We've got a rental firm that hires out machine-tool and robot axes, and they want a brushless DC servo motor they can move from job to job: 1 kW at 2,000 rpm, 12 N m peak, about 1,500 a year. Their units get knocked about, sprayed with coolant and refitted by whoever is on shift. It has to keep out dust and splashes to IP54 and run all day at full power in a 40 °C shop. It must hang from a hoist, nobody should be able to swap the power and feedback plugs, and the position sensor must come out without pulling the rotor. The axes hold themselves when the power is off.

It bolts to their existing faces: 130 mm square flange, 110 mm pilot, four M8 screws on a 145 mm circle. The shaft end is 24 mm by 50 mm with a keyway for an 8 mm key, which comes with their hubs. Behind the mounting face there's 270 mm. Nothing may stick out past the flange square except on top, where we have 125 mm above the shaft line, not counting the cable plugs. Keep it under 14 kg. The shaft sees 900 N sideways at the middle of its end plus 450 N of thrust, either way, and I want 20,000 hours from the bearings. Their amplifiers are 200 V class, 6 A continuous and 15 A peak, and read either a resolver or an encoder. Their cables end in seven-pin MIL-DTL-5015 size 16S plugs; the keying is ours to choose.

Works cost should stay under €350. We're a small motor works that casts, machines and winds. We have no high-pressure casting machine, and one fitter builds each motor, so don't give him anything that needs three hands.

**Design reasoning**

One kilowatt at 2,000 rpm is 1,000 / 209.4 = 4.77 N m, continuous, with 12 N m at peak. The shaft load is as important as the torque: 900 N acts 25 mm in front of the mounting face, and the thrust can go either way. The flange fixes the width, so the free dimensions are the rotor's diameter and the length.

**Fitting the torque into 270 mm**

Torque goes with rotor diameter squared times length. I choose a rotor 64 mm across in a stack 80 mm long. The shear in the gap is then 4.77 / (2π × 0.032² × 0.08) = 9.3 kPa, which is modest for a closed motor. A 50 mm rotor would have less inertia, but needs 80 × (64/50)² = 131 mm of stack and makes the motor about 295 mm long. An 80 mm rotor with the same teeth and yoke needs a 128 mm stator, which leaves no frame inside 130 mm. A fan would allow a shorter stack, but its guard would clog in these shops, and the length isn't needed.

The stator is 112 mm outside and 65 mm in the bore, with 24 slots and four poles. Twelve coils of 25 turns give 100 turns a phase. With an estimated 2.35 mWb a pole, the torque constant is 3/√2 × 2 × 100 × 0.00235 × 0.966 = 0.96 N m/A. Rated torque takes 5.0 A and peak torque 12.5 A. The voltage induced between lines at full speed is about 116 V, well inside the 200 V class. Three strands of 0.63 mm wire are 0.94 mm², so the rated density is 5.3 A/mm². A phase has 35 m of wire, about 0.89 Ω hot, and the copper loss is 3 × 5² × 0.89 = 67 W.

The end turns lie in three planes, 23 mm from the stack to their far side. Two planes fold out over the yoke. The last runs straight across at a smaller radius, so that at the rear it can reach 3 mm into the bracket's spigot. Folded out like the others, it would hit that spigot. Film separators lie between the phases.

At 160 sheets a motor I need 240,000 laminations a year, which pays for a progressive die. The magnets are NdFeB arcs bonded to a solid steel core, under a glass-fibre band. Four rows, each turned 3.75°, spread one row's cogging over a slot pitch of 15°. Moulded spacers pegged into the core set every magnet's angle, so the fitter needs no magnet jig. Brass rings at both ends hold the magnets endwise and give metal to drill for balance.

**A frame that is light, and a front that stays tight**

The frame is gravity die cast in A356. In iron, its estimated 1.6 kg would become 4.3 kg and the motor would pass 15 kg. An extruded tube is cheap by the metre, but the connector box and lifting boss would have to be added and sealed. Casting brings both. Flutes on three sides add cooling surface, and the corners are scooped out behind the mounting holes for the spanner.

The stator is shrunk in with 0.18 mm of interference. The aluminium grows about 9.5 µm/m K more than the steel, so the least interference, 0.135 mm, lasts for 0.135 / (112 × 9.5e-6) = 127 K above room temperature. A dowel under the eyebolt clocks the stack.

The front bracket is sand-cast iron. An aluminium seat would open by 62 × 9.5e-6 × 65 = 0.04 mm round the main bearing at 85 °C. The rear bracket can be aluminium, because its bearing has to slide anyway. It slides in a C45 sleeve shrunk into the bracket. Shrinking distorts the sleeve, so its seat is bored afterwards, at the price of one more operation.

**Holding the shaft**

The bearing centres are 152.5 mm apart. The front one carries 900 × 194 / 152.5 = 1,145 N and the rear one 245 N. The given shaft leads to a 25 mm bore in front, where I fit a 6305, with a 6204 at the rear. Bending at the front bearing is 900 × 41.5 = 37.4 N m, about 26 MPa in the 24.4 mm relief beside it; the snap ring's groove sees 22 MPa. The shaft turns under this load, but even a notch factor of 4 makes only 104 MPa, against the 250 MPa or so that C45 endures in rotating bending.

The front bearing locates the shaft both ways: its inner ring sits between a shoulder and a snap ring, its outer ring under a bolted retainer. If both bearings were fixed, the 0.09 mm by which the housing outgrows the shaft would load them. Instead a wave washer presses the rear ring with 125 N at 74 N/mm, so that growth changes the preload by only 7 N.

The front bearing's life decides its size. With outward thrust the preload adds. For a 6205, P would be 0.56 × 1,145 + 1.6 × 575 = 1,560 N, and (14.8/1.56)³ million turns last about 7,100 h, roughly a third of what is asked. For the 6305, P is 0.56 × 1,145 + 1.8 × 575 = 1,680 N, and (23.4/1.68)³ million turns last about 22,500 h. With inward thrust the preload subtracts, and it lasts longer. The 6305 is 62 mm outside, so the retainer screws stand on a 75 mm circle; on 65 mm they would cut into its seat. It is also 2 mm wider than a 6205, which would halve the 4 mm of air between retainer and end turns, so the stack sits 2 mm further back in a frame 2 mm longer. Both bearings are sealed and filled with polyurea motor grease of high base-oil viscosity.

**Feedback and leads**

An encoder would put electronics on the hot end of a motor that gets knocked about. A resolver is only steel, copper and insulation. It needs no board, and with €350 for the whole motor that decides it. Its rotor is clamped on the shaft's end and its stator sits in the rear bracket under three clamps. A dowel in a slot leaves 3.7° each way to trim the commutation angle.

Both receptacles are shell 16S. The feedback insert is turned to position W, so neither plug enters the other's socket. Power leads rise through a window above the rear end turns, with enough slack to hold the receptacle 40 mm above the box while the contacts are clicked in. Earth has its own screw in the frame. The winding's thermistor uses the power receptacle, away from the resolver's lines.

**Building it and opening it again**

The fitter makes up groups on the bench. The front bearing is clamped in its bracket in full view, then pressed onto the finished rotor by its inner ring. The stator goes into the hot frame, the rotor is guided in on a fixture against the magnets' pull, and the front bracket is bolted up. Then come the rear bracket, shaft seal, resolver, connector box and cover.

To change the resolver, the lid comes off, the plug is unlatched, the cover's four screws come out and it is levered off at two pry slots. Three clamps and one M6 screw then free the resolver, and both bearings stay in place.

**Against the brief**

- Power, speed and peak torque: met by calculation, at 5.0 A and 12.5 A against 6 A and 15 A.
- Continuous running at 40 °C: to be tested; the copper loss is known, the temperature rise isn't. It must be worked out with the iron and friction losses too, and keep the winding within its class F films' 155 °C.
- Mounting face, shaft end and cable plugs: met, with a 130 mm flange, 110 h7 pilot, four 9 mm holes on 145 mm, a 24 h6 × 50 mm shaft end with an 8 N9 keyway, and seven-pin 16S receptacles.
- Length: met, 244 mm behind the mounting face to the lid's screw heads, of 270 mm.
- Width: met. The widest part behind the 130 mm flange is the rear bracket at 128 mm.
- Height: met, 111 mm to the top of the eyebolt, of 125 mm, without the cable plugs.
- Mass: met at an estimated 12.7 kg against 14 kg; the first motor must be weighed to confirm it.
- Shaft loads: met for strength, at 104 MPa against about 250 MPa. The snap ring can hold several kilonewtons, and the thrust is 450 N.
- Bearing life: met by calculation as basic rating life, at 22,500 h with full outward thrust, or 21,600 h at the washer's highest preload of 140 N, against 20,000 h. That counts on this grease, kept clean, and is still to be tested. A grease with thinner oil could lose the margin.
- IP54: to be tested. O-rings and gaskets seal the body; the lip seal on the shaft is the limit.
- Knocks: not shown. The receptacles stand proud, so a side blow on them has to be worked out and tried before release.
- Hoist: met with an M8 eyebolt. The box leaves no room for an eye over the middle, so it stands 67 mm behind the face while the stack's middle is at 97 mm, and the motor hangs tail down, by an estimated 10 to 15° as the iron front draws the centre of mass forward of the stack's middle. Its 125 N put 3 MPa of pull and some 30 MPa of bending on the thread, which is little for forged steel.
- Plugs that can't be swapped: met, with one insert turned 80°.
- Sensor out without the rotor: met.
- Holding: no brake is fitted, as the axes hold themselves.
- 1,500 a year without high-pressure casting: met, with sand and gravity castings.
- One fitter: the groups, spacers and lead slack serve this; a trial build must confirm it.
- €350: not costed. Suppliers' prices and our own work times must be added up before tooling is ordered. Sand and gravity castings, standard bearings and a resolver without electronics serve it.

design.py (build123d, millimetres) builds the pieces and their assembly, and ends with product, the parts list, where each made piece names the folder of its shop programs. Its other words: bodies: what moves as one, the first standing still; joins: how the copies of a body hold; joints: a tree, each at 0 in the pose drawn; flexible: thin and springy; cables: drawn only; order: each copy with the way it comes from, and how far; show: about six seconds of the product at work; stands: false if it is held, hung or bolted down; mounted: what a wall, door or bench holds; part_of: the larger machine; in_place: wound, tied or threaded where it sits; yearly: how many are made in a year; spec: the ratings, loads, sizes and flows of such a product; drives: what moves each axis; tolerances: datums, sizes and fits that matter, by piece. Part 1 of 3:

FILE: design.py
"""Brushless servo motor with resolver: 1 kW at 2,000 rpm, 130 mm flange.

Pieces on the shaft's line are built along their own Z, which points to the rear; their Y is up.
A size that ends in _AT is a distance behind the mounting face.
"""
import functools
import math

from build123d import *


# Threads and fits
PITCH = {3: 0.5, 4: 0.7, 6: 1.0, 8: 1.25}
TAP_DRILL = {3: 2.5, 4: 3.3, 6: 5.0, 8: 6.8}
CLEARANCE = {3: 3.4, 4: 4.5, 6: 6.6}
DRILL_POINT, JIG_DRILL_POINT = 140, 118
LEAD_IN, EDGE_BREAK, CAST_BREAK = 0.5, 0.3, 0.5
SPIGOT_PLAY = 0.03
JOURNAL_GRIP = 0.01
ROTOR_GRIP = 0.04
STATOR_GRIP = 0.18  # shrunk in at 170 C; at its least, 0.135, it grips until the frame is at 147 C
DOWEL_D, DOWEL_L, DOWEL_SUNK, DOWEL_DRILL, DOWEL_SLIP_D = 4, 12, 7.5, 3.8, 4.2  # ISO 2338
CAST_DRAFT, CAST_FILLET = 3, 3

# Spigots with O-rings, and flat gaskets
SPIGOT_L = 8
CORD, GROOVE_DEPTH, GROOVE_W, GROOVE_FROM, RING_UNDERSIZE = 2, 1.6, 2.7, 2.5, 2.8  # the rings are stretched 2.6 to 2.9% and squeezed 19%
MOUTH_L, MOUTH_FLARE = 2, 1
GASKET_T, GASKET_GAP = 1, 0.8

# Front bracket: flange 130, bolt circle 145, pilot 110 h7
FLANGE, FLANGE_CORNER_D, FLANGE_T = 130, 166, 13
AXIS_HEIGHT = FLANGE / 2
MOUNT_PCD, MOUNT_D = 145, 9
PILOT_D, PILOT_H = 110, 3.5
RECESS_D, HUB_FACE_AT = 94, -2.5
POCKET_IN, POCKET_OUT, POCKET_DEPTH, SPOKE_W = 25, 46, 7, 20
POCKET_RUN_IN, POCKET_RUN_OUT, POCKET_CORNERS = 7, 3.5, (2.5, 7)
BOLT_PCD, BOLT_ANGLE, NOTCH_W, NOTCH_DEPTH = 132, 60, 19, 10
SILL_BREAK_L, SILL_BREAK_OUT = 16, 1  # the chamfer on a notch's floor runs out before the walls
RETAINER_PCD, RETAINER_CBORE_D, RETAINER_SEAT_AT = 75, 10, 6
SEAL_D, SEAL_W, SEAL_AT = 44, 7, -2
FRONT_BEARING, FRONT_BEARING_AT = (25, 62, 17, 36.6), 8  # 6305: bore, outside, width, inner ring
BALL_D, RACEWAY_DEPTH, RACEWAY_PLAY = 8, 1.4, 0.05  # as both bearings are drawn; the balls of a 6305 are larger
SEAL_STOP_D, ABUTMENT_D, RING_RELIEF = 40, 54, 0.5
FRONT_HUB_D, FRONT_WEB_AT, FRONT_SPIGOT_BORE = 85, 14, 103
RETAINER_D, RETAINER_T, RETAINER_NIP, RETAINER_DOWELS = 87, 5, 0.3, (0, 180)
RETAINER_DOWEL_SUNK, RETAINER_SOCKET_L = 9.5, 2.7  # the dowels lie between blind holes in hub and retainer
RETAINER_AT = FRONT_BEARING_AT + FRONT_BEARING[2]
FRONT_HUB_END = RETAINER_AT - RETAINER_NIP

# Frame
FRAME_AT, FRAME_L, FRAME_W = FLANGE_T, 152, 127
RIB_CENTRES, RIB_TIP, RIB_EDGE_R, CENTRE_BAND = (18.5, 28, 37.5), 2.5, 0.8, 18
FLUTE_DEPTHS, FLUTE_DRAFT, TOP_FLUTE_END = (4, 6.5, 10), 8, 83
SCOOP_R, SCOOP_END, SCOOP_RAMP, CORNER_FLAT, SCOOP_BLEND_R = 14, 86, 2, 68, 2.5
BOX, BOX_Z, BOX_TOP, BOX_CORNER_R, BOX_DRAFT = 59, 118, 82.5, 1.5, 2
BOSS_W, BOSS_FROM, BOSS_TOP, ROOT_FILLET = 18, 45, 81, 1.6
EYE_Z, EYE_SEAT_D, SPOT_DEPTH, EYE_THREAD_L = 54, 16, 1, 15
ROOM_L, ROOM_W, ROOM_R, ROOM_FLOOR = 48, 28, 5, 67.5
WINDOW_W, WINDOW_FROM, WINDOW_TO, GASKET_OPENING = 22, 107, 139.5, 30
EARTH_X, EARTH_Z, EARTH_SEAT_D, EARTH_THREAD_L = 0, 100, 10, 6.5
STACK_DOWEL_TIP = 54  # the dowel under the eyebolt that clocks the stack
REAR_DOWEL_R, REAR_DOWEL_ANGLE = 61, 38  # clocks the rear bracket
FRONT_REGISTER_D, STATOR_D, REAR_REGISTER_D = 114, 112, 110
BOLT_THREAD_L, M4_THREAD_L = 16, 10

# Connector plate, receptacles (MIL-DTL-5015 shell 16S: flange, screw holes and 1-20 UNEF barrel), caps, eyebolt, nameplate
PLATE_T, PLATE_SCREWS, STOP_HOLE_D = 5, 40, 9.5
RECEPTACLE, RECEPTACLE_T, RECEPTACLE_SCREWS, RECEPTACLE_CORNER_R, SIGNAL_CORNER_R = 32.5, 2.5, 24.6, 3, 1
BARREL_D, BARREL_H, BARREL_BORE = 25.4, 17.5, 21
TAIL_L, TAIL_HOLE_D, CONTACT_END = 8, 26, 13
PIN_D, PIN_R, SIGNAL_INSERT_TURN = 1.6, 5.2, 80  # insert 16S-1: six pins of size 16 round a seventh
POWER_PINS = {"U": 120, "V": 180, "W": 60, "earth": 240, "thermistor": (300, 0)}  # angles from across toward the rear
CAP_D, CAP_H, CAP_RIM_D, CAP_RIM_T, CAP_ROOF, CAP_Y = 28, 15.5, 31.5, 2, 1.5, 19
EYE_D, EYE_BORE, EYE_CENTRE, EYE_COLLAR_D, EYE_SHANK_L, EYE_TURN = 28, 18, 17, 15, 13, 22
NAMEPLATE_W, NAMEPLATE_L, NAMEPLATE_T, NAMEPLATE_R, NAMEPLATE_AT = 52, 40, 0.5, 1.5, 35.5
PLATE_Y = BOX_TOP + GASKET_GAP
POWER_Y, POWER_AT = PLATE_Y + PLATE_T + GASKET_GAP, FRAME_AT + BOX_Z

# Rear bracket
REAR_AT, REAR_W, REAR_CORNER_D, REAR_T = FRAME_AT + FRAME_L, 128, 154, 15
REAR_BEARING, REAR_BEARING_AT = (20, 47, 14, 28.6), 162  # 6204
REAR_HUB_D, REAR_HUB_FROM, REAR_WEB, REAR_SPIGOT_BORE = 64, -2, (8, 14), 99
WAVE_D, WAVE_BORE, WAVE_T, WAVE_ROOM, WAVE_SUNK, WAVES = 46, 39, 0.6, 2.5, 0.4, 3
RESOLVER_BOSS_D, COIL_ROOM_D, COVER_REGISTER_D, COVER_SPIGOT_BORE = 60, 48, 102, 91
WAVE_AT = REAR_BEARING_AT + REAR_BEARING[2]

# Steel sleeve of the rear bearing. It closes unevenly as it is shrunk in, so its sliding seat of 47 G6 is bored afterwards, in the bracket
SLEEVE_AT, SLEEVE_D, SLEEVE_GRIP, SLEEVE_BORE, SLEEVE_FLOOR_T, SLEEVE_FLOOR_BORE = 161, 54, 0.09, 47.01, 2, 30
SLEEVE_DEPTH = WAVE_AT + WAVE_ROOM - SLEEVE_AT
SLEEVE_L = SLEEVE_DEPTH + SLEEVE_FLOOR_T
REAR_BORE_END = SLEEVE_AT + SLEEVE_L - REAR_AT

# Resolver, size 21, with its plug, clamps, spacer and end washer
RESOLVER_AT, RESOLVER_D, RESOLVER_BORE, RESOLVER_T, RESOLVER_SEAT_L, RESOLVER_PLAY = 193, 52, 32, 6.5, 4, 0.02
RESOLVER_TEETH, RESOLVER_COIL_H, RESOLVER_LOBE, RESOLVER_HUB, RESOLVER_FLAT = 16, 4, (15.5, 14), 17, 7.5
HEADER_W, HEADER_TOP, HEADER_END, TRIM_SLOT_W, TRIM_DOWEL_R, TRIM_ANGLE = 20, 35, 18, 8, 30.5, 90
PLUG_W, PLUG_H, PLUG_L, PLUG_Y, PLUG_Z, PLUG_PITCH, PLUG_PLAY, PLUG_KEY = 14, 5, 12, 31, 11, 2, 0.1, (2, 1, 4)  # key: wide, high, off centre
LATCH_W, LATCH_T, LATCH_Z, BARB_L, BARB_H = 4, 0.9, 2.5, 1.5, 0.4
CLAMP_PCD, CLAMP_ANGLE, CLAMP_D, CLAMP_T, CLAMP_HEEL_D, CLAMP_HEEL_L = 59, 30, 11, 2, 6, 2.35
CLAMP_LUG_D, CLAMP_THREAD_L, CLAMP_ANGLES = 10, 7, [CLAMP_ANGLE + 120 * k for k in range(3)]
SPACER_D, SPACER_L, END_WASHER_D, END_WASHER_T = 25, RESOLVER_AT - WAVE_AT, 24, 3
RESOLVER_BOSS_END = RESOLVER_AT + RESOLVER_SEAT_L - REAR_AT

# Feedback cover and its lid
COVER_AT, COVER_L, COVER_D, COVER_DRAFT = REAR_AT + REAR_T, 59, 110, 1.5
FOOT_D, FOOT_T, FOOT_PCD, FOOT_SEAT_D = 127, 5, 119, 8.5
FIN_PITCH, FINS_A_SIDE, FIN_ROOTS, FIN_DRAFT, FIN_END_D = 15, 5, (4.5, 3), 4, 109
ROOF_W, ROOF_TOP, ROOF_EDGE_R = 69, 64, 1
PAD, PAD_Z, PAD_TOP, PAD_SLOPE, PAD_BLEND_R = 33, 37, 65.5, 25, 2.5
PRY_W, PRY_DEPTH, PRY_FROM, PRY_ANGLE = 8, 2, 57, 125  # two slots under the foot
COVER_WALL, COVER_END_WALL, COVER_OPENING_D = 4.5, 9, 80
LID_D, LID_T, LID_PCD, LID_THREAD_L, LID_RING_BORE, LID_GROOVE_DEPTH = 106, 3, 96, 6, 84, 1.5
LID_AT = COVER_AT + COVER_L
SIGNAL_Y, SIGNAL_AT = PAD_TOP + GASKET_GAP, COVER_AT + PAD_Z

# Stator: 24 slots, four poles, single-layer winding with its end turns in three planes
STACK_AT, LAMINATION_T, LAMINATIONS, STATOR_BORE, STACK_NOTCH_W, STACK_NOTCH_Y = 57, 0.5, 160, 65, 4.1, 53.7
STACK_L = LAMINATION_T * LAMINATIONS
SLOTS, POLES, COIL_SPAN = 24, 4, 5
SLOT_ANGLE = 360 / SLOTS
SLOT_MOUTH, SLOT_FROM, SLOT_CENTRE, SLOT_R, SLOT_CORNER_R = 2.2, 33.7, 42, 3.3, 0.3
PHASES = {"U": (0, 75), "V": (1, 135), "W": (2, 105)}  # plane of the end turns, angle of the first coil

# End turns: the wire fills 60% of the two planes that are folded out over the yoke, and 53% of the last, which runs straight across
COIL_FROM, HEAD_IN, HEAD_OUT, HEAD_FROM, HEAD_EDGE_R, LEG_W = 34.5, 46, 53, 3, 1.5, 7.4
HEAD_T, LAST_HEAD_OUT, LAST_HEAD_ARC = (7, 7, 5), 45.5, 85.6

# Insulation: the liner runs up under the tooth tips, and the wedge's legs lie 4.5 deep inside it
LINER_T, LINER_CUFF, WEDGE_T, WEDGE_FROM, WEDGE_TO = 0.25, 2.5, 0.35, 33.45, 38.5
LINER_L, LINER_FROM = STACK_L + 2 * LINER_CUFF, SLOT_FROM + SLOT_CORNER_R
SEPARATOR_T, TONGUE_ARC, TONGUE_HOLE_R, TONGUE_HOLE_D = 0.5, 34, 40.5, 3
WRAP_T, WRAP_L, WRAP_ARC = 0.35, 19, 353
THERMISTOR, THERMISTOR_R, THERMISTOR_WALL, THERMISTOR_SLEEVE_L = (5, 1.5, 2.5), 45, 0.5, 7.5

# Leads, with loops that let the power receptacle be held 40 above the box while their crimped contacts are clicked in
LINK_D, POWER_LEAD_D, LOOP_R, LOOP_Y, LOOP_AT, LOOP_PITCH = 1.5, 2, 6, 65, 137, 1.6
LANES = {"U": -1.5, "V": -6, "W": 3, "thermistor": (6.2, 8.8)}
THERMISTOR_LEAD_D, SIGNAL_LEAD_D, SIGNAL_BEND_R = 1.2, 1.2, 4

# Rotor: surface magnets in four rows, each row turned a quarter of a slot against cogging; a north pole lies over the keyway
CORE_D, CORE_BORE, MAGNET_T, MAGNET_ARC, MAGNET_ROWS, BOND = 55, 30, 4, 72, 4, 0.03
ROW_L, MAGNET_L = STACK_L / MAGNET_ROWS, 19.6
POLE_SPACER_ARC, POLE_SPACER_T, POLE_SPACER_SHORT, PEG_D, PEG_L, PEG_PITCH, PEG_HOLE_D, PEG_HOLE_L = 17.5, 2.5, 1, 3, 3, 36, 3.2, 4
BAND_D, BALANCE_D, BALANCE_T = 64, CORE_D + 2 * (MAGNET_T - BOND), 6
PEGS = [(STACK_L + way * PEG_PITCH) / 2 for way in (-1, 1)]
BAND_L = STACK_L + 2 * (BALANCE_T - LEAD_IN)
KEY_H, KEY_L, HUB_KEYWAY_DEPTH = 7, 50, 3.3

# Shaft: end 24 h6 x 50 with a keyway to DIN 6885, 8 N9
SHAFT_D, SHAFT_OUT, SHAFT_STEP_AT, SHAFT_CHAMFER = 24, 50, -4, 1
KEY_W, KEYWAY_W, KEYWAY_DEPTH, KEYWAY_L, KEYWAY_ANGLE = 8, 7.98, 4, 37, 150
CENTRE_D, CENTRE_CONE_D, CENTRE_DEPTH, REAR_CONE_D = 3, 7, 7, 8
SNAP_GROOVE_D, SNAP_GROOVE_W, SNAP_T = 23.9, 1.3, 1.2  # DIN 471 for 25
COLLAR_D, REAR_NECK_D, SHAFT_THREAD_L, SHORT_OF_FACE, SLIP = 33, 26, 17, 1, 0.02
RELIEF_L, RELIEF_DEPTH, RELIEF_R = 2.5, 0.3, 0.4  # grinding reliefs at the shoulders
SHAFT_FLAT = RESOLVER_FLAT - 0.03
SHAFT_END_AT = RESOLVER_AT + RESOLVER_T - SHORT_OF_FACE

# Screws, washers and the earth lug
CAP_HEAD = {4: (7, 4, 3), 6: (10, 6, 5)}  # across, high, key
PAN_HEAD = {3: (5.6, 2.4), 4: (8, 3.1)}
WASHER, SPRING_WASHER = (6.4, 12, 1.6), (6.1, 9.9, 1.6)  # bore, outside, thickness
CONTACT_WASHER, EARTH_WASHER, RECEPTACLE_WASHER = (4.1, 10.2, 0.9), (4.1, 8.2, 0.8), (3.1, 6.2, 0.6)
SEALING_WASHER, GASKET_STOP = (4.9, 8.6, 1), (4.3, 9, GASKET_GAP)
LUG_T, LUG_L, LUG_BORE, LUG_BARREL_D = 0.8, 10, 4.3, 3.6

LOW = (Align.CENTER, Align.CENTER, Align.MIN)
HIGH = (Align.CENTER, Align.CENTER, Align.MAX)


def tan(angle):
    return math.tan(math.radians(angle))


def polar(radius, angle):
    return radius * math.cos(math.radians(angle)), radius * math.sin(math.radians(angle))


def level(y, z=0, x=0):
    """A level plane at height y in a piece on the shaft's line; its own y points to the front."""
    return Plane(origin=(x, y, z), x_dir=(1, 0, 0), z_dir=(0, 1, 0))


def half_section(points):
    """A section to revolve about Z, from corners (radius, z) or (radius, z, fillet)."""
    with BuildSketch(Plane.XZ) as section:
        Polygon(*[p[:2] for p in points], align=None)
        for r, z, radius in (p for p in points if len(p) == 3):
            fillet(section.vertices().sort_by_distance((r, z, 0))[0], radius)
    return section.sketch


def spigot(register_d, root, way):
    """Corners of a spigot with its O-ring groove, from the shoulder at z = root to its end."""
    r, floor = (register_d - SPIGOT_PLAY) / 2, register_d / 2 - GROOVE_DEPTH
    steps = [(r, 0), (r, GROOVE_FROM), (floor, GROOVE_FROM), (floor, GROOVE_FROM + GROOVE_W), (r, GROOVE_FROM + GROOVE_W),
             (r, SPIGOT_L - LEAD_IN), (r - LEAD_IN, SPIGOT_L)]
    return [(radius, root + way * z) for radius, z in steps]


def drill_depth(d, thread_l):
    return thread_l + 2 * PITCH[d]


@functools.cache
def tapped_hole(d, thread_l):
    """A blind tapped hole that runs down from z = 0."""
    r, depth = TAP_DRILL[d] / 2, drill_depth(d, thread_l)
    with BuildPart() as hole:
        revolve(half_section([(0, 0), (d / 2, 0), (d / 2, -thread_l), (r, -thread_l), (r, -depth), (0, -depth - r / tan(DRILL_POINT / 2))]), Axis.Z)
    return hole.part


@functools.cache
def dowel_hole(sunk=DOWEL_SUNK):
    """A blind reamed hole that runs down from z = 0."""
    r, reamed, depth = DOWEL_DRILL / 2, sunk + LEAD_IN, sunk + 2
    with BuildPart() as hole:
        revolve(half_section([(0, 0), (DOWEL_D / 2, 0), (DOWEL_D / 2, -reamed), (r, -reamed), (r, -depth), (0, -depth - r / tan(DRILL_POINT / 2))]), Axis.Z)
    return hole.part


def bolt_notch(face, way, side, sill):
    """A notch for a frame bolt, open toward +Y, with all its edges broken. It is sunk from z = face along way;
    the bracket's edge lies at y = side on that face, and at y = sill on the notch's floor."""
    x, y = polar(BOLT_PCD / 2, BOLT_ANGLE)
    flare = 4 * CAST_BREAK
    with BuildPart() as notch:
        with BuildSketch(Plane.XY.offset(face)):
            with Locations((x, y + NOTCH_W / 2)):
                SlotCenterToCenter(NOTCH_W, NOTCH_W, rotation=90)
            with Locations((x, side - CAST_BREAK + flare / 2)):
                Trapezoid(NOTCH_W + 2 * flare, flare, 45, rotation=180)
        extrude(amount=way * NOTCH_DEPTH)
        with BuildSketch(Plane.XY.offset(face + way * CAST_BREAK)):
            with Locations((x, y + NOTCH_W / 2)):
                SlotCenterToCenter(NOTCH_W, NOTCH_W, rotation=90)
        extrude(amount=-way * CAST_BREAK, taper=-45)
        with BuildSketch(Plane.XY.offset(face + way * NOTCH_DEPTH)):
            with Locations((x, sill + SILL_BREAK_OUT)):
                SlotCenterToCenter(SILL_BREAK_L, 2 * (SILL_BREAK_OUT + CAST_BREAK))
        extrude(amount=way * 2 * CAST_BREAK, taper=45)
    return notch.part


def pocket_outline(depth, run):
    """One pocket between two spokes, at that depth under the hub's face; run: 0 at its mouth, 1 at its floor."""
    inner, outer, spoke = POCKET_IN + run * POCKET_RUN_IN, POCKET_OUT - run * POCKET_RUN_OUT, SPOKE_W + 2 * run * POCKET_RUN_OUT
    with BuildSketch(Plane.XY.offset(HUB_FACE_AT + depth)) as outline:
        Circle(outer)
        Circle(inner, mode=Mode.SUBTRACT)
        with Locations((spoke / math.sqrt(2), 0)):
            Polygon((0, 0), (outer, -outer), (outer, outer), align=None, mode=Mode.INTERSECT)
        corners = outline.vertices().sort_by(Axis.X)
        fillet(corners[:2], POCKET_CORNERS[0])
        fillet(outline.vertices().sort_by(Axis.X)[-2:], POCKET_CORNERS[1] - run * POCKET_RUN_OUT / 2)
    return outline.sketch


@functools.cache
def pocket():
    with BuildPart() as dish:
        loft([pocket_outline(POCKET_DEPTH * math.sin(run * math.pi / 2) * 0.8 + POCKET_DEPTH * run * 0.2, run) for run in (0, 0.25, 0.5, 0.75, 1)])
    return dish.part


def front_hollow():
    """Corners of the cast hollow between the front bracket's hub and its spigot."""
    hub, rim, end = FRONT_HUB_D / 2, FRONT_SPIGOT_BORE / 2, FLANGE_T + SPIGOT_L
    return [(rim, end), (rim - (end - FRONT_WEB_AT) * tan(CAST_DRAFT), FRONT_WEB_AT, CAST_FILLET),
            (hub + (FRONT_HUB_END - FRONT_WEB_AT) * tan(CAST_DRAFT), FRONT_WEB_AT, CAST_FILLET), (hub, FRONT_HUB_END)]


def make_front_bracket():
    seat, pilot = FRONT_BEARING[1] / 2, PILOT_D / 2
    with BuildPart() as bracket:
        with BuildSketch():
            Rectangle(FLANGE, FLANGE)
            Circle(FLANGE_CORNER_D / 2, mode=Mode.INTERSECT)
        extrude(amount=FLANGE_T)
        chamfer(bracket.faces().filter_by(Plane.XY).edges(), CAST_BREAK)
        Cylinder(pilot, FLANGE_T, align=LOW, mode=Mode.SUBTRACT)
        # pilot, seal bore, bearing seat, hub and spigot
        revolve(half_section([
            (pilot, 0), (pilot, LEAD_IN - PILOT_H), (pilot - LEAD_IN, -PILOT_H), (RECESS_D / 2 + PILOT_H + HUB_FACE_AT, -PILOT_H), (RECESS_D / 2, HUB_FACE_AT),
            (SEAL_D / 2 + 2 * LEAD_IN, HUB_FACE_AT), (SEAL_D / 2, HUB_FACE_AT + 2 * LEAD_IN), (SEAL_D / 2, SEAL_AT + SEAL_W), (SEAL_STOP_D / 2, SEAL_AT + SEAL_W),
            (SEAL_STOP_D / 2, FRONT_BEARING_AT - RING_RELIEF), (ABUTMENT_D / 2, FRONT_BEARING_AT - RING_RELIEF), (ABUTMENT_D / 2, FRONT_BEARING_AT),
            (seat, FRONT_BEARING_AT), (seat, FRONT_HUB_END - LEAD_IN), (seat + LEAD_IN, FRONT_HUB_END),
            *front_hollow()[::-1], *spigot(FRONT_REGISTER_D, FLANGE_T, 1)[::-1]]), Axis.Z)
        with PolarLocations(0, 4):
            add(pocket(), mode=Mode.SUBTRACT)
            add(bolt_notch(0, 1, FLANGE / 2, FLANGE / 2), mode=Mode.SUBTRACT)
        with Locations(Plane.XY.reverse(), Plane.XY.offset(FLANGE_T)):
            with PolarLocations(MOUNT_PCD / 2, 4, 45):
                CounterSinkHole(MOUNT_D / 2, MOUNT_D / 2 + LEAD_IN, FLANGE_T, 90)
        with PolarLocations(BOLT_PCD / 2, 4, BOLT_ANGLE):
            Cylinder(CLEARANCE[6] / 2, FLANGE_T, align=LOW, mode=Mode.SUBTRACT)
        with Locations((0, 0, RETAINER_SEAT_AT)), PolarLocations(RETAINER_PCD / 2, 4, 45):
            Cylinder(RETAINER_CBORE_D / 2, FLANGE_T, align=HIGH, mode=Mode.SUBTRACT)
            Cylinder(CLEARANCE[4] / 2, FRONT_HUB_END, align=LOW, mode=Mode.SUBTRACT)
        with Locations((0, 0, HUB_FACE_AT)), PolarLocations(RETAINER_PCD / 2, 4, 45):
            Cone(RETAINER_CBORE_D / 2 + EDGE_BREAK, RETAINER_CBORE_D / 2, EDGE_BREAK, align=LOW, mode=Mode.SUBTRACT)
        with Locations(*[(*polar(RETAINER_PCD / 2, a), FRONT_HUB_END) for a in RETAINER_DOWELS]):
            add(dowel_hole(RETAINER_DOWEL_SUNK), mode=Mode.SUBTRACT)
    return bracket.part


def make_bearing_retainer():
    """Clamps the front bearing's outer ring; two dowels in the hub centre and clock it, and its blind holes keep them from the rotor"""
    r = DOWEL_SLIP_D / 2
    with BuildPart() as socket:
        revolve(half_section([(0, 0), (r, 0), (r, -RETAINER_SOCKET_L), (0, -RETAINER_SOCKET_L - r / tan(JIG_DRILL_POINT / 2))]), Axis.Z)
    with BuildPart() as retainer:
        with BuildSketch():
            Circle(RETAINER_D / 2)
            Circle(ABUTMENT_D / 2, mode=Mode.SUBTRACT)
            with PolarLocations(RETAINER_PCD / 2, 4, 45):
                Circle(4 / 2, mode=Mode.SUBTRACT)
        extrude(amount=RETAINER_T)
        with Locations(*[(*polar(RETAINER_PCD / 2, a), RETAINER_T) for a in RETAINER_DOWELS]):
            add(socket.part, mode=Mode.SUBTRACT)
    return retainer.part


def flute(low, high, depth):
    """The section of one flute between two ribs on the +X side, round at its floor and at the ribs' tips."""
    face, middle, half = FRAME_W / 2, (low + high) / 2, (high - low) / 2
    floor = half - depth * tan(FLUTE_DRAFT)
    with BuildSketch() as section:
        Polygon((face - depth, middle - floor), (face, low), (face, low - RIB_EDGE_R), (face + 1, low - RIB_EDGE_R),
                (face + 1, high + RIB_EDGE_R), (face, high + RIB_EDGE_R), (face, high), (face - depth, middle + floor), align=None)
        fillet(section.vertices().group_by(Axis.X)[0], min(floor, depth - 1))
        fillet([section.vertices().sort_by_distance((face, y, 0))[0] for y in (low, high)], RIB_EDGE_R)
    return section.sketch


def frame_body(end_stock=0, top_stock=0):
    """The frame as the die forms it, with its bore still full."""
    face, rib, start, end = FRAME_W / 2, RIB_CENTRES[-1] + RIB_TIP / 2, -end_stock, FRAME_L + end_stock
    root = (rib + face * tan(CAST_DRAFT)) / (1 + tan(CAST_DRAFT))
    edges = [(CENTRE_BAND / 2 if k == 0 else RIB_CENTRES[k - 1] + RIB_TIP / 2, centre - RIB_TIP / 2) for k, centre in enumerate(RIB_CENTRES)]
    with BuildPart() as top_flute:
        with BuildSketch(Plane.XY.offset(start)):
            add(flute(*edges[-1], FLUTE_DEPTHS[-1]), rotation=90)
        extrude(amount=FRAME_L)
        split(bisect_by=Plane((0, face, TOP_FLUTE_END), z_dir=(0, tan(FLUTE_DRAFT), -1)))
    with BuildPart() as body:
        # square with its corners scooped out for a spanner behind the mounting holes
        with BuildSketch(Plane.XY.offset(start)) as outline:
            Rectangle(FRAME_W, FRAME_W)
            with PolarLocations(0, 4):
                Polygon((root, root), (face, rib), (face, face), (rib, face), align=None, mode=Mode.SUBTRACT)
            fillet(outline.vertices().sort_by_distance((0, 0, 0))[:4], SCOOP_R)
            fillet(outline.vertices().sort_by_distance((0, 0, 0))[-8:], RIB_EDGE_R)
        extrude(amount=end - start)
        # the scoops end under the connector box
        for angle in range(45, 360, 90):
            with BuildSketch(Plane.XZ.rotated((0, 0, angle))):
                Polygon((STATOR_D / 2, SCOOP_END - SCOOP_RAMP), (CORNER_FLAT, SCOOP_END), (CORNER_FLAT, end), (STATOR_D / 2, end), align=None)
            extrude(amount=SCOOP_R - 1, both=True)
        sides = body.edges().filter_by(Axis.Z).filter_by(lambda e: abs(e.length - end + SCOOP_END) < 0.01)
        fillet(sides + body.edges().filter_by(GeomType.ELLIPSE).filter_by(lambda e: e.length > SCOOP_R), SCOOP_BLEND_R)
        # connector box and eyebolt boss
        grown = top_stock * tan(BOX_DRAFT)
        with BuildSketch(level(BOX_TOP + top_stock, BOX_Z)):
            RectangleRounded(BOX - 2 * grown, BOX - 2 * grown, BOX_CORNER_R - grown)
        extrude(amount=face - BOX_TOP - top_stock, taper=-BOX_DRAFT)
        boss_l = BOX_Z - BOX / 2 + BOX_CORNER_R * 2 - BOSS_FROM
        with BuildSketch(level(BOSS_TOP, BOSS_FROM + boss_l / 2)):
            RectangleRounded(BOSS_W, boss_l, BOX_CORNER_R)
        extrude(amount=face - BOSS_TOP, taper=-BOX_DRAFT)
        deck = body.faces().filter_by(Axis.Y).filter_by_position(Axis.Y, face - 0.1, face + 0.1)[0]
        joint = body.edges().filter_by(lambda e: abs(abs(e.center().X) - BOSS_W / 2) < 1 and abs(e.center().Z - BOX_Z + BOX / 2) < 1 and e.bounding_box().size.Y > 10)
        fillet(deck.inner_wires()[0].edges() + joint, ROOT_FILLET)
        # five flutes a side; the place of the sixth is solid and takes the frame bolts. The underside is like the sides
        with BuildSketch(Plane.XY.offset(start)):
            with PolarLocations(0, 3, 180, 270):
                for (low, high), depth in zip(edges, FLUTE_DEPTHS):
                    add(flute(low, high, depth))
                for (low, high), depth in zip(edges[:2], FLUTE_DEPTHS):
                    add(flute(-high, -low, depth))
        extrude(amount=end - start, mode=Mode.SUBTRACT)
        # the top keeps one flute, which runs out before the box
        add(top_flute.part, mode=Mode.SUBTRACT)
        # room for the leads, with its window to the end turns
        grown = top_stock * tan(CAST_DRAFT)
        for width, length in ((ROOM_L, ROOM_W), (ROOM_W, ROOM_L)):
            with BuildSketch(level(BOX_TOP + top_stock, BOX_Z)):
                RectangleRounded(width + 2 * grown, length + 2 * grown, ROOM_R + grown)
            extrude(amount=ROOM_FLOOR - BOX_TOP - top_stock, taper=CAST_DRAFT, mode=Mode.SUBTRACT)
        fillet(body.faces().filter_by(Axis.Y).filter_by_position(Axis.Y, ROOM_FLOOR - 0.1, ROOM_FLOOR + 0.1).edges(), ROOT_FILLET)
        with BuildSketch(level(ROOM_FLOOR, (WINDOW_FROM + WINDOW_TO) / 2)):
            RectangleRounded(WINDOW_W, WINDOW_TO - WINDOW_FROM, ROOM_R)
        extrude(amount=HEAD_IN - ROOM_FLOOR, taper=CAST_DRAFT, mode=Mode.SUBTRACT)
    return body.part


def frame_bore():
    """Corners of the bore from the front: register, stator seat with its shoulder, rear register."""
    front, seat, rear, shoulder = FRONT_REGISTER_D / 2, STATOR_D / 2, REAR_REGISTER_D / 2, STACK_AT + STACK_L - FRAME_AT
    return [(front + MOUTH_FLARE, 0), (front, MOUTH_L), (front, SPIGOT_L + 1), (seat, SPIGOT_L + 4), (seat, shoulder), (rear, shoulder),
            (rear, FRAME_L - MOUTH_L), (rear + MOUTH_FLARE, FRAME_L)]


def make_frame():
    with BuildPart() as frame:
        add(frame_body())
        revolve(half_section([(0, 0), *frame_bore(), (0, FRAME_L)]), Axis.Z, mode=Mode.SUBTRACT)
        for face in (Location((0, 0, FRAME_L)), Location((0, 0, 0), (180, 0, 0))):
            with Locations(face), PolarLocations(BOLT_PCD / 2, 4, BOLT_ANGLE if face.position.Z else -BOLT_ANGLE):
                add(tapped_hole(6, BOLT_THREAD_L), mode=Mode.SUBTRACT)
        with Locations(level(BOX_TOP, BOX_Z)), GridLocations(PLATE_SCREWS, PLATE_SCREWS, 2, 2):
            add(tapped_hole(4, M4_THREAD_L), mode=Mode.SUBTRACT)
        with Locations(level(BOSS_TOP - SPOT_DEPTH, EYE_Z)):
            Cylinder(EYE_SEAT_D / 2, SPOT_DEPTH, align=LOW, mode=Mode.SUBTRACT)
            add(tapped_hole(8, EYE_THREAD_L), mode=Mode.SUBTRACT)
        with BuildSketch(level(ROOM_FLOOR - SPOT_DEPTH, EARTH_Z + LUG_L / 2, EARTH_X)):
            SlotCenterToCenter(LUG_L, EARTH_SEAT_D, rotation=90)
        extrude(amount=3 * SPOT_DEPTH, mode=Mode.SUBTRACT)
        with Locations(level(ROOM_FLOOR - SPOT_DEPTH, EARTH_Z, EARTH_X)):
            add(tapped_hole(4, EARTH_THREAD_L), mode=Mode.SUBTRACT)
        with Locations(level(STACK_DOWEL_TIP, EYE_Z)):
            Cylinder(DOWEL_D / 2, DOWEL_L, align=LOW, mode=Mode.SUBTRACT)
        with Locations((*polar(REAR_DOWEL_R, REAR_DOWEL_ANGLE), FRAME_L)):
            add(dowel_hole(), mode=Mode.SUBTRACT)
    return frame.part


def rear_hollows():
    """Corners of the cast hollows round the rear bracket's hub, from the hub outward: in front of its web, and behind it."""
    hub, boss, slope, (front, back), pilot_end = REAR_HUB_D / 2, RESOLVER_BOSS_D / 2, tan(CAST_DRAFT), REAR_WEB, REAR_T + SPIGOT_L
    return ([(hub, REAR_HUB_FROM), (hub + (front - REAR_HUB_FROM) * slope, front, CAST_FILLET - 1),
             (REAR_SPIGOT_BORE / 2 - (front + SPIGOT_L) * slope, front, CAST_FILLET - 1), (REAR_SPIGOT_BORE / 2, -SPIGOT_L)],
            [(boss, RESOLVER_BOSS_END), (boss + (RESOLVER_BOSS_END - back) * slope, back, CAST_FILLET - 1),
             (COVER_SPIGOT_BORE / 2 - (pilot_end - back) * slope, back, CAST_FILLET - 1), (COVER_SPIGOT_BORE / 2, pilot_end)])


def rear_edge(z):
    """From the axis to the rear bracket's drafted side at z."""
    return REAR_W / 2 - z * tan(COVER_DRAFT)


def rear_outline(z, grown=0):
    with BuildSketch(Plane.XY.offset(z)) as outline:
        Rectangle(REAR_W + 2 * grown, REAR_W + 2 * grown)
        Circle(REAR_CORNER_D / 2 + grown, mode=Mode.INTERSECT)
    return outline.sketch


def clamp_lugs(stock=0):
    """Lugs on the resolver's boss for the three clamp screws and the dowel"""
    r, slope = CLAMP_LUG_D / 2, tan(CAST_DRAFT)
    with BuildPart() as lugs:
        with Locations(*[(*polar(CLAMP_PCD / 2, a), REAR_WEB[1]) for a in (*CLAMP_ANGLES, TRIM_ANGLE)]):
            Cone(r + (RESOLVER_BOSS_END - REAR_WEB[1]) * slope, r - stock * slope, RESOLVER_BOSS_END + stock - REAR_WEB[1], align=LOW)
    return lugs.part


def rear_bore():
    """Corners of the bore from the front: the sleeve's seat, room for the resolver's coils, its seat."""
    seat, room, pilot = SLEEVE_D / 2, COIL_ROOM_D / 2, RESOLVER_D / 2
    return [(seat + LEAD_IN, REAR_HUB_FROM), (seat, REAR_HUB_FROM + LEAD_IN), (seat, REAR_BORE_END), (room, REAR_BORE_END),
            (room, RESOLVER_AT - REAR_AT), (pilot, RESOLVER_AT - REAR_AT), (pilot, RESOLVER_BOSS_END - LEAD_IN), (pilot + LEAD_IN, RESOLVER_BOSS_END)]


def make_rear_bracket():
    front, back = rear_hollows()
    with BuildPart() as bracket:
        extrude(rear_outline(0), amount=REAR_T, taper=COVER_DRAFT)
        chamfer(bracket.faces().filter_by(Plane.XY).edges(), CAST_BREAK)
        Cylinder(COVER_REGISTER_D / 2 - 1, REAR_T, align=LOW, mode=Mode.SUBTRACT)
        # hub, web and the spigots for frame and cover
        revolve(half_section([(0, REAR_HUB_FROM), *front, *spigot(REAR_REGISTER_D, 0, -1)[::-1], *spigot(COVER_REGISTER_D, REAR_T, 1),
                              *back[::-1], (0, RESOLVER_BOSS_END)]), Axis.Z)
        add(clamp_lugs())
        revolve(half_section([(0, REAR_HUB_FROM), *rear_bore(), (0, RESOLVER_BOSS_END)]), Axis.Z, mode=Mode.SUBTRACT)
        with PolarLocations(0, 4):
            add(bolt_notch(REAR_T, -1, rear_edge(REAR_T), rear_edge(REAR_T - NOTCH_DEPTH)), mode=Mode.SUBTRACT)
        with PolarLocations(BOLT_PCD / 2, 4, BOLT_ANGLE):
            Cylinder(CLEARANCE[6] / 2, REAR_T, align=LOW, mode=Mode.SUBTRACT)
        with Locations(polar(REAR_DOWEL_R, REAR_DOWEL_ANGLE)):
            Cylinder(DOWEL_SLIP_D / 2, REAR_T, align=LOW, mode=Mode.SUBTRACT)
        with Locations((0, 0, REAR_T)), PolarLocations(FOOT_PCD / 2, 4, 45):
            add(tapped_hole(4, M4_THREAD_L), mode=Mode.SUBTRACT)
        with Locations((0, 0, RESOLVER_BOSS_END)), PolarLocations(CLAMP_PCD / 2, 3, CLAMP_ANGLE):
            add(tapped_hole(3, CLAMP_THREAD_L), mode=Mode.SUBTRACT)
        with Locations((*polar(TRIM_DOWEL_R, TRIM_ANGLE), RESOLVER_BOSS_END)):
            add(dowel_hole(), mode=Mode.SUBTRACT)
    return bracket.part


def make_bearing_sleeve():
    """The rear bearing slides in it, and the wave washer bears on its floor"""
    outside, seat, hole = (SLEEVE_D + SLEEVE_GRIP) / 2, SLEEVE_BORE / 2, SLEEVE_FLOOR_BORE / 2
    with BuildPart() as sleeve:
        revolve(half_section([(seat + LEAD_IN, 0), (outside - LEAD_IN, 0), (outside, LEAD_IN), (outside, SLEEVE_L - LEAD_IN), (outside - LEAD_IN, SLEEVE_L),
                              (hole, SLEEVE_L), (hole, SLEEVE_DEPTH), (seat, SLEEVE_DEPTH), (seat, LEAD_IN)]), Axis.Z)
    return sleeve.part


def cover_outline(z, wall=0):
    """The cover's section at z, or that of the room behind its wall: a circle with the flat roof on top."""
    inset = wall + z * tan(COVER_DRAFT)
    with BuildSketch(Plane.XY.offset(z)) as outline:
        Circle(COVER_D / 2 - inset)
        Rectangle(ROOF_W - 2 * inset, ROOF_TOP - inset, align=(Align.CENTER, Align.MIN))
        fillet(outline.vertices().group_by(Axis.Y)[-2], CAST_FILLET)
        fillet(outline.vertices().group_by(Axis.Y)[-1], CAST_FILLET if wall else ROOF_EDGE_R)
    return outline.sketch


def finned_outline(z):
    """The cover's section at z with its fins at full height; they grow thinner toward the rear."""
    r, tip = COVER_D / 2 - z * tan(COVER_DRAFT), FOOT_D / 2 + 1
    root = (FIN_ROOTS[0] + (FIN_ROOTS[1] - FIN_ROOTS[0]) * z / COVER_L) / 2
    half = root - (tip - r) * tan(FIN_DRAFT)
    with BuildSketch(Plane.XY.offset(z)) as outline:
        add(cover_outline(z).moved(Pos(0, 0, -z)))
        for side in (0, 180, 270):
            with PolarLocations(0, FINS_A_SIDE, side - FIN_PITCH * (FINS_A_SIDE - 1) / 2, FIN_PITCH * FINS_A_SIDE):
                Polygon((r - 1, -root), (tip, -half), (tip, half), (r - 1, root), align=None)
        fillet(outline.vertices().filter_by(lambda v: abs(math.hypot(v.X, v.Y) - r) < 0.01 and v.Y < 0.6 * r), ROOT_FILLET)
    return outline.sketch


def pry_slots(stock=0):
    """Two opposite slots under the foot, for the blades that lift the cover off its O-ring"""
    with BuildPart() as slots:
        with BuildSketch(Plane.XY.offset(PRY_DEPTH)):
            with PolarLocations(PRY_FROM, 2, PRY_ANGLE):
                RectangleRounded(FOOT_D / 2 - PRY_FROM + 2 * CAST_FILLET, PRY_W, CAST_FILLET, align=(Align.MIN, Align.CENTER))
        extrude(amount=-PRY_DEPTH - stock, taper=-CAST_DRAFT)
        fillet(slots.edges().group_by(Axis.Z)[-1], ROOT_FILLET)
    return slots.part


def cover_body(stock=0):
    """The feedback cover as the die forms it, with its room still full."""
    foot, fall = FOOT_D / 2, (FOOT_D - FIN_END_D) / 2 / (COVER_L - FOOT_T)
    with BuildPart() as limit:
        revolve(half_section([(0, -stock), (foot - 0.2, -stock), (foot - 0.2, FOOT_T), (FIN_END_D / 2, COVER_L), (FIN_END_D / 2 - stock * fall, COVER_L + stock),
                              (0, COVER_L + stock)]), Axis.Z)
        with Locations((0, 0.65 * COVER_D / 2, -stock)):
            Box(ROOF_W + 2 * CAST_FILLET, ROOF_TOP, COVER_L + 2 * stock, align=(Align.CENTER, Align.MIN, Align.MIN))
    with BuildPart() as body:
        loft([finned_outline(-stock), finned_outline(COVER_L + stock)], ruled=True)
        add(limit.part, mode=Mode.INTERSECT)
        with Locations((0, 0, -stock)):
            Cone(foot + (FOOT_T + stock) * tan(COVER_DRAFT), foot, FOOT_T + stock, align=LOW)
        # cove between foot and wall
        root = COVER_D / 2 - FOOT_T * tan(COVER_DRAFT)
        revolve(half_section([(root - 2, FOOT_T - 1), (root + 3, FOOT_T - 1), (root + 3, FOOT_T), (root + 0.2, FOOT_T, ROOT_FILLET + 0.4), (root - 0.8, FOOT_T + 4),
                              (root - 2, FOOT_T + 4)]), Axis.Z)
        shrunk = stock * tan(PAD_SLOPE)
        with BuildSketch(level(PAD_TOP + stock, PAD_Z)):
            RectangleRounded(PAD - 2 * shrunk, PAD - 2 * shrunk, RECEPTACLE_CORNER_R - shrunk)
        extrude(amount=-COVER_WALL - stock, taper=-PAD_SLOPE)
        roof = body.faces().filter_by(lambda f: f.normal_at().Y > 0.99 and f.inner_wires())[0]
        fillet(roof.inner_wires()[0].edges(), PAD_BLEND_R)
        add(pry_slots(stock), mode=Mode.SUBTRACT)
    return body.part


def cover_room():
    """The cored room of the cover"""
    with BuildPart() as room:
        loft([cover_outline(SPIGOT_L + 1, COVER_WALL), cover_outline(COVER_L - COVER_END_WALL, COVER_WALL)], ruled=True)
        fillet(room.edges().group_by(Axis.Z)[-1], ROOT_FILLET)
    return room.part


def make_feedback_cover():
    register = COVER_REGISTER_D / 2
    with BuildPart() as cover:
        add(cover_body())
        add(cover_room(), mode=Mode.SUBTRACT)
        revolve(half_section([(0, 0), (register + MOUTH_FLARE, 0), (register, MOUTH_L), (register, SPIGOT_L + 2), (COVER_OPENING_D / 2, SPIGOT_L + 2),
                              (COVER_OPENING_D / 2, COVER_L), (0, COVER_L)]), Axis.Z, mode=Mode.SUBTRACT)
        with Locations((0, 0, FOOT_T - SPOT_DEPTH)), PolarLocations(FOOT_PCD / 2, 4, 45):
            Cylinder(FOOT_SEAT_D / 2, FOOT_T, align=LOW, mode=Mode.SUBTRACT)
            Cylinder(CLEARANCE[4] / 2, FOOT_T, align=HIGH, mode=Mode.SUBTRACT)
        # groove for the lid's O-ring
        with BuildSketch(Plane.XY.offset(COVER_L)):
            Circle(LID_RING_BORE / 2 + GROOVE_W)
            Circle(LID_RING_BORE / 2, mode=Mode.SUBTRACT)
        extrude(amount=-LID_GROOVE_DEPTH, mode=Mode.SUBTRACT)
        with Locations((0, 0, COVER_L)), PolarLocations(LID_PCD / 2, 4, 45):
            add(tapped_hole(3, LID_THREAD_L), mode=Mode.SUBTRACT)
        with Locations(level(PAD_TOP, PAD_Z)):
            Cylinder(TAIL_HOLE_D / 2, 2 * COVER_WALL, align=HIGH, mode=Mode.SUBTRACT)
            with GridLocations(RECEPTACLE_SCREWS, RECEPTACLE_SCREWS, 2, 2):
                Cylinder(3 / 2, 2 * COVER_WALL, align=HIGH, mode=Mode.SUBTRACT)
    return cover.part


def make_lid():
    with BuildPart() as lid:
        with BuildSketch():
            Circle(LID_D / 2)
            with PolarLocations(LID_PCD / 2, 4, 45):
                Circle(CLEARANCE[3] / 2, mode=Mode.SUBTRACT)
        extrude(amount=LID_T)
    return lid.part


def box_outline(hole_d):
    with BuildSketch() as outline:
        RectangleRounded(BOX, BOX, BOX_CORNER_R)
        with GridLocations(PLATE_SCREWS, PLATE_SCREWS, 2, 2):
            Circle(hole_d / 2, mode=Mode.SUBTRACT)
    return outline.sketch


def make_connector_plate():
    with BuildPart() as plate:
        extrude(box_outline(CLEARANCE[4]), amount=PLATE_T)
        Cylinder(TAIL_HOLE_D / 2, PLATE_T, align=LOW, mode=Mode.SUBTRACT)
        with GridLocations(RECEPTACLE_SCREWS, RECEPTACLE_SCREWS, 2, 2):
            Cylinder(3 / 2, PLATE_T, align=LOW, mode=Mode.SUBTRACT)
    return plate.part


def make_box_gasket():
    """A steel washer lies in each screw hole, so that the plate is clamped and earthed metal on metal"""
    with BuildPart() as gasket:
        extrude(box_outline(STOP_HOLE_D), amount=GASKET_T)
        with BuildSketch():
            RectangleRounded(GASKET_OPENING, GASKET_OPENING, BOX_CORNER_R)
        extrude(amount=GASKET_T, mode=Mode.SUBTRACT)
    return gasket.part


def receptacle_outline(corner_r=RECEPTACLE_CORNER_R):
    with BuildSketch() as outline:
        RectangleRounded(RECEPTACLE, RECEPTACLE, corner_r)
        with GridLocations(RECEPTACLE_SCREWS, RECEPTACLE_SCREWS, 2, 2):
            Circle(CLEARANCE[3] / 2, mode=Mode.SUBTRACT)
    return outline.sketch


def make_receptacle_gasket():
    with BuildPart() as gasket:
        extrude(receptacle_outline(), amount=GASKET_T)
        Cylinder(TAIL_HOLE_D / 2, GASKET_T, align=LOW, mode=Mode.SUBTRACT)
    return gasket.part


def make_nameplate():
    with BuildPart() as plate:
        with BuildSketch():
            RectangleRounded(NAMEPLATE_W, NAMEPLATE_L, NAMEPLATE_R)
        extrude(amount=NAMEPLATE_T)
    return plate.part


def shaft_steps():
    """Diameter and rear end of each step of the shaft, from the front."""
    return [(SHAFT_D, SHAFT_STEP_AT), (FRONT_BEARING[0] + JOURNAL_GRIP, RETAINER_AT), (COLLAR_D, STACK_AT - BALANCE_T),
            (CORE_BORE + ROTOR_GRIP, STACK_AT + STACK_L + BALANCE_T + 1), (REAR_NECK_D, REAR_BEARING_AT),
            (REAR_BEARING[0] + JOURNAL_GRIP, WAVE_AT - SHORT_OF_FACE), (RESOLVER_HUB - SLIP, SHAFT_END_AT)]


def shaft_outline():
    """Corners of the shaft from the front, with a lead-in wherever something is pushed on."""
    steps = shaft_steps()
    corners = [(SHAFT_D / 2 - SHAFT_CHAMFER, -SHAFT_OUT), (SHAFT_D / 2, SHAFT_CHAMFER - SHAFT_OUT)]
    for (d, z), (after, _) in zip(steps, steps[1:] + [(0, 0)]):
        if after - d > 2 * SHAFT_CHAMFER:
            corners += [(d / 2, z), (after / 2 - LEAD_IN, z), (after / 2, z + LEAD_IN)]
        elif after > d:
            corners += [(d / 2, z), (after / 2, z + SHAFT_CHAMFER)]
        else:
            corners += [(d / 2, z - LEAD_IN), (d / 2 - LEAD_IN, z)] + [(after / 2, z)] * bool(after)
    return corners


def shaft_reliefs():
    """For each ground shoulder, corners of its relief from the journal to the shoulder."""
    steps = shaft_steps()
    shoulders = [(steps[1][0], steps[1][1], -1), (steps[3][0], steps[2][1], 1), (steps[5][0], steps[4][1], 1)]
    return [[(d / 2, z + way * RELIEF_L), (d / 2 - RELIEF_DEPTH, z + way * RELIEF_L / 2), (d / 2 - RELIEF_DEPTH, z, RELIEF_R), (d / 2 + 2 * RELIEF_R, z)]
            for d, z, way in shoulders]

def make_shaft():
    cone = (CENTRE_CONE_D - CENTRE_D) / 2 / tan(30)
    with BuildPart() as shaft:
        # centre hole in the front end
        revolve(half_section([(0, CENTRE_DEPTH + CENTRE_D / 2 / tan(DRILL_POINT / 2) - SHAFT_OUT), (CENTRE_D / 2, CENTRE_DEPTH - SHAFT_OUT),
                              (CENTRE_D / 2, cone - SHAFT_OUT), (CENTRE_CONE_D / 2, -SHAFT_OUT), *shaft_outline(), (0, SHAFT_END_AT)]), Axis.Z)
        for relief in shaft_reliefs():
            revolve(half_section(relief), Axis.Z, mode=Mode.SUBTRACT)
        with BuildSketch(Plane.XY.offset(FRONT_BEARING_AT - SNAP_GROOVE_W)):
            Circle(COLLAR_D / 2)
            Circle(SNAP_GROOVE_D / 2, mode=Mode.SUBTRACT)
        extrude(amount=SNAP_GROOVE_W, mode=Mode.SUBTRACT)
        # open keyway of the shaft end; the core's keyway and the resolver's flat lie in line with it
        with BuildSketch(Plane.YZ.offset(SHAFT_D / 2 - KEYWAY_DEPTH)):
            with Locations((0, -SHAFT_OUT)):
                SlotOverall(2 * KEYWAY_L, KEYWAY_W, rotation=90)
        with BuildSketch(Plane.YZ.offset(CORE_BORE / 2 - KEYWAY_DEPTH)):
            with Locations((0, STACK_AT + STACK_L / 2)):
                SlotOverall(KEY_L, KEYWAY_W, rotation=90)
        with BuildSketch(Plane.YZ.offset(SHAFT_FLAT)):
            with Locations((0, RESOLVER_AT - 1)):
                Rectangle(RESOLVER_HUB, 2 * RESOLVER_T, align=(Align.CENTER, Align.MIN))
        extrude(amount=KEY_H, mode=Mode.SUBTRACT)
        # the rims of both keyways are broken
        for d in (SHAFT_D, CORE_BORE + ROTOR_GRIP):
            on_skin = shaft.edges().filter_by(lambda e: abs(math.hypot((e @ 0.5).X, (e @ 0.5).Y) - d / 2) < 0.001)
            chamfer(on_skin.filter_by(lambda e: e.geom_type != GeomType.CIRCLE and abs((e @ 0.5).Y) > EDGE_BREAK), EDGE_BREAK)
        with Locations((0, 0, SHAFT_END_AT)):
            add(tapped_hole(6, SHAFT_THREAD_L), mode=Mode.SUBTRACT)
            Cone(REAR_CONE_D / 2 - 2, REAR_CONE_D / 2, 2 / tan(30), align=HIGH, mode=Mode.SUBTRACT)
    return shaft.part


def sleeve_section(bore, outside, length, edge=LEAD_IN):
    """A turned ring with a chamfer on each edge."""
    a, b = bore / 2, outside / 2
    return half_section([(a + edge, 0), (b - edge, 0), (b, edge), (b, length - edge), (b - edge, length), (a + edge, length), (a, length - edge), (a, edge)])


def make_rotor_core():
    """Solid back iron of the magnets, drilled for the pegs of the pole spacers"""
    r = PEG_HOLE_D / 2
    with BuildPart() as hole:
        revolve(half_section([(0, 0), (r, 0), (r, -PEG_HOLE_L), (0, -PEG_HOLE_L - r / tan(JIG_DRILL_POINT / 2))]), Axis.Z)
    with BuildPart() as core:
        revolve(sleeve_section(CORE_BORE, CORE_D, STACK_L), Axis.Z)
        Box(CORE_BORE / 2 + HUB_KEYWAY_DEPTH, KEY_W, STACK_L, align=(Align.MIN, Align.CENTER, Align.MIN), mode=Mode.SUBTRACT)
        with Locations(*[(0, 0, z) for z in PEGS]), PolarLocations(CORE_D / 2, POLES, 180 / POLES):
            add(hole.part, rotation=(0, 90, 0), mode=Mode.SUBTRACT)
    return core.part


def skew(row):
    return (row - (MAGNET_ROWS - 1) / 2) * SLOT_ANGLE / MAGNET_ROWS


def make_pole_spacer():
    """Pegged into the core between two poles; its steps set each magnet's angle while the glue cures"""
    inner = CORE_D / 2 + BOND
    with BuildPart() as spacer:
        for row in range(MAGNET_ROWS):
            start, end = max(row * ROW_L, POLE_SPACER_SHORT), min((row + 1) * ROW_L, STACK_L - POLE_SPACER_SHORT)
            with BuildSketch(Plane.XZ.rotated((0, 0, skew(row) - POLE_SPACER_ARC / 2))):
                with Locations((inner, start)):
                    Rectangle(MAGNET_T, end - start, align=(Align.MIN, Align.MIN))
            revolve(axis=Axis.Z, revolution_arc=POLE_SPACER_ARC)
        split(bisect_by=Plane.YZ.offset(inner + POLE_SPACER_T), keep=Keep.BOTTOM)
        with BuildSketch(Plane.YZ.offset(inner - PEG_L)):
            with Locations(*[(0, z) for z in PEGS]):
                Circle(PEG_D / 2)
        extrude(amount=PEG_L + POLE_SPACER_T / 2)
        chamfer(spacer.edges().group_by(Axis.X)[0], EDGE_BREAK)
    return spacer.part


def make_balance_ring():
    """Holds the magnets endwise, and is drilled as balancing asks"""
    with BuildPart() as ring:
        revolve(sleeve_section(CORE_BORE, BALANCE_D, BALANCE_T), Axis.Z)
    return ring.part


def make_resolver_spacer():
    with BuildPart() as spacer:
        revolve(sleeve_section(RESOLVER_HUB, SPACER_D, SPACER_L), Axis.Z)
    return spacer.part


def make_end_washer():
    with BuildPart() as washer:
        revolve(sleeve_section(CLEARANCE[6], END_WASHER_D, END_WASHER_T, EDGE_BREAK), Axis.Z)
    return washer.part


def make_resolver_clamp():
    """A cleat whose rim bears on the resolver's core; its heel stops just short of the boss"""
    with BuildPart() as clamp:
        Cylinder(CLAMP_D / 2, CLAMP_T, align=LOW)
        Cylinder(CLAMP_HEEL_D / 2, CLAMP_HEEL_L, align=HIGH)
        Cylinder(CLEARANCE[3] / 2, 4 * CLAMP_T, mode=Mode.SUBTRACT)
    return clamp.part


def slot_half_width(x, inset=0):
    """Half the width of the slot on +X, whose flanks leave parallel teeth."""
    return (SLOT_R - inset) / math.cos(math.radians(SLOT_ANGLE / 2)) - (SLOT_CENTRE - x) * tan(SLOT_ANGLE / 2)


def slot_section(start, inset=0):
    """The slot on +X from x = start to its round floor, less inset all round."""
    r, half = SLOT_R - inset, slot_half_width(start, inset)
    x, y = polar(r, 90 + SLOT_ANGLE / 2)
    with BuildSketch() as section:
        with BuildLine():
            Polyline((SLOT_CENTRE + x, y), (start, half), (start, -half), (SLOT_CENTRE + x, -y))
            ThreePointArc((SLOT_CENTRE + x, -y), (SLOT_CENTRE + r, 0), (SLOT_CENTRE + x, y))
        make_face()
    return section.sketch


def nose_radius(apex, inset):
    """Of the circle through x = apex that touches both flanks of the slot, less inset."""
    sine = math.sin(math.radians(SLOT_ANGLE / 2))
    return (SLOT_R - inset - (SLOT_CENTRE - apex) * sine) / (1 - sine)


def slot_nose(apex, end, inset):
    """The slot on +X, less inset, from a round nose at x = apex; its flanks stop at x = end."""
    r, half = nose_radius(apex, inset), slot_half_width(end, inset)
    x, y = polar(r, 90 + SLOT_ANGLE / 2)
    with BuildSketch() as section:
        with BuildLine():
            Polyline((apex + r + x, y), (end, half), (end, -half), (apex + r + x, -y))
            ThreePointArc((apex + r + x, -y), (apex, 0), (apex + r + x, y))
        make_face()
    return section.sketch


def sector(arc):
    """A wedge about +X that reaches past the end turns."""
    with BuildSketch() as section:
        Polygon((0, 0), polar(2 * HEAD_OUT, -arc / 2), polar(2 * HEAD_OUT, arc / 2), align=None)
    return section.sketch


def make_stator_lamination():
    with BuildSketch() as slot:
        add(slot_section(SLOT_FROM))
        fillet(slot.vertices().group_by(Axis.X)[0], SLOT_CORNER_R)
        Rectangle(SLOT_CENTRE, SLOT_MOUTH, align=(Align.MIN, Align.CENTER))
    with BuildPart() as lamination:
        with BuildSketch():
            Circle((STATOR_D + STATOR_GRIP) / 2)
            Circle(STATOR_BORE / 2, mode=Mode.SUBTRACT)
            with PolarLocations(0, SLOTS, SLOT_ANGLE / 2):
                add(slot.sketch, mode=Mode.SUBTRACT)
            # notch for the stacking fixture's key, and then for the frame's dowel
            with Locations((0, STACK_NOTCH_Y)):
                RectangleRounded(STACK_NOTCH_W, STACK_NOTCH_W, SLOT_CORNER_R, align=(Align.CENTER, Align.MIN), mode=Mode.SUBTRACT)
        extrude(amount=LAMINATION_T)
    return lamination.part


def make_slot_liner():
    with BuildPart() as liner:
        extrude(slot_section(LINER_FROM), amount=LINER_L)
        extrude(slot_section(SLOT_FROM, LINER_T), amount=LINER_L, mode=Mode.SUBTRACT)
    return liner.part


def make_slot_wedge():
    """A U of film that rests on the tooth tips and laps both legs of the liner."""
    with BuildPart() as wedge:
        extrude(slot_nose(WEDGE_FROM, WEDGE_TO, LINER_T), amount=LINER_L)
        extrude(slot_nose(WEDGE_FROM + WEDGE_T, SLOT_CENTRE, LINER_T + WEDGE_T), amount=LINER_L, mode=Mode.SUBTRACT)
    return wedge.part


def make_phase_separator():
    """A ring with four tongues, which cover the legs of the coils under it; each has a hole for a lead."""
    with BuildPart() as separator:
        with BuildSketch() as outline:
            with PolarLocations(0, POLES):
                add(sector(TONGUE_ARC))
            Circle(HEAD_OUT, mode=Mode.INTERSECT)
            Circle(COIL_FROM, mode=Mode.SUBTRACT)
            add(Circle(HEAD_OUT, mode=Mode.PRIVATE) - Circle(HEAD_IN, mode=Mode.PRIVATE))
            with PolarLocations(TONGUE_HOLE_R, POLES):
                Circle(TONGUE_HOLE_D / 2, mode=Mode.SUBTRACT)
        extrude(amount=SEPARATOR_T)
    return separator.part


def make_end_turn_wrap():
    """Film round the end turns, between them and the frame; the leads rise through its gap on +X."""
    with BuildPart() as wrap:
        with BuildSketch(Plane.XZ.rotated((0, 0, 180 - WRAP_ARC / 2))):
            with Locations((HEAD_OUT, 0)):
                Rectangle(WRAP_T, WRAP_L, align=(Align.MIN, Align.MIN))
        revolve(axis=Axis.Z, revolution_arc=WRAP_ARC)
    return wrap.part


def head_offset(plane):
    """From the stack's end to the near face of the end turns in that plane."""
    return HEAD_FROM + sum(HEAD_T[:plane]) + plane * SEPARATOR_T


def head_outline(plane):
    """The end turns of one coil about +X: folded out over the yoke on two legs or, in the last plane, straight across."""
    span, last = COIL_SPAN * SLOT_ANGLE, plane == len(HEAD_T) - 1
    with BuildSketch() as head:
        Circle(LAST_HEAD_OUT if last else HEAD_OUT)
        Circle(COIL_FROM if last else HEAD_IN, mode=Mode.SUBTRACT)
        add(sector(LAST_HEAD_ARC if last else span), mode=Mode.INTERSECT)
        if last:
            fillet(head.vertices(), 2 * HEAD_EDGE_R)
        else:
            with PolarLocations((COIL_FROM + HEAD_OUT) / 2, 2, -span / 2, 2 * span):
                SlotOverall(HEAD_OUT - COIL_FROM, LEG_W)
            fillet(head.vertices().filter_by(lambda v: abs(math.hypot(v.X, v.Y) - HEAD_IN) < 0.01), HEAD_EDGE_R)
    return head.sketch
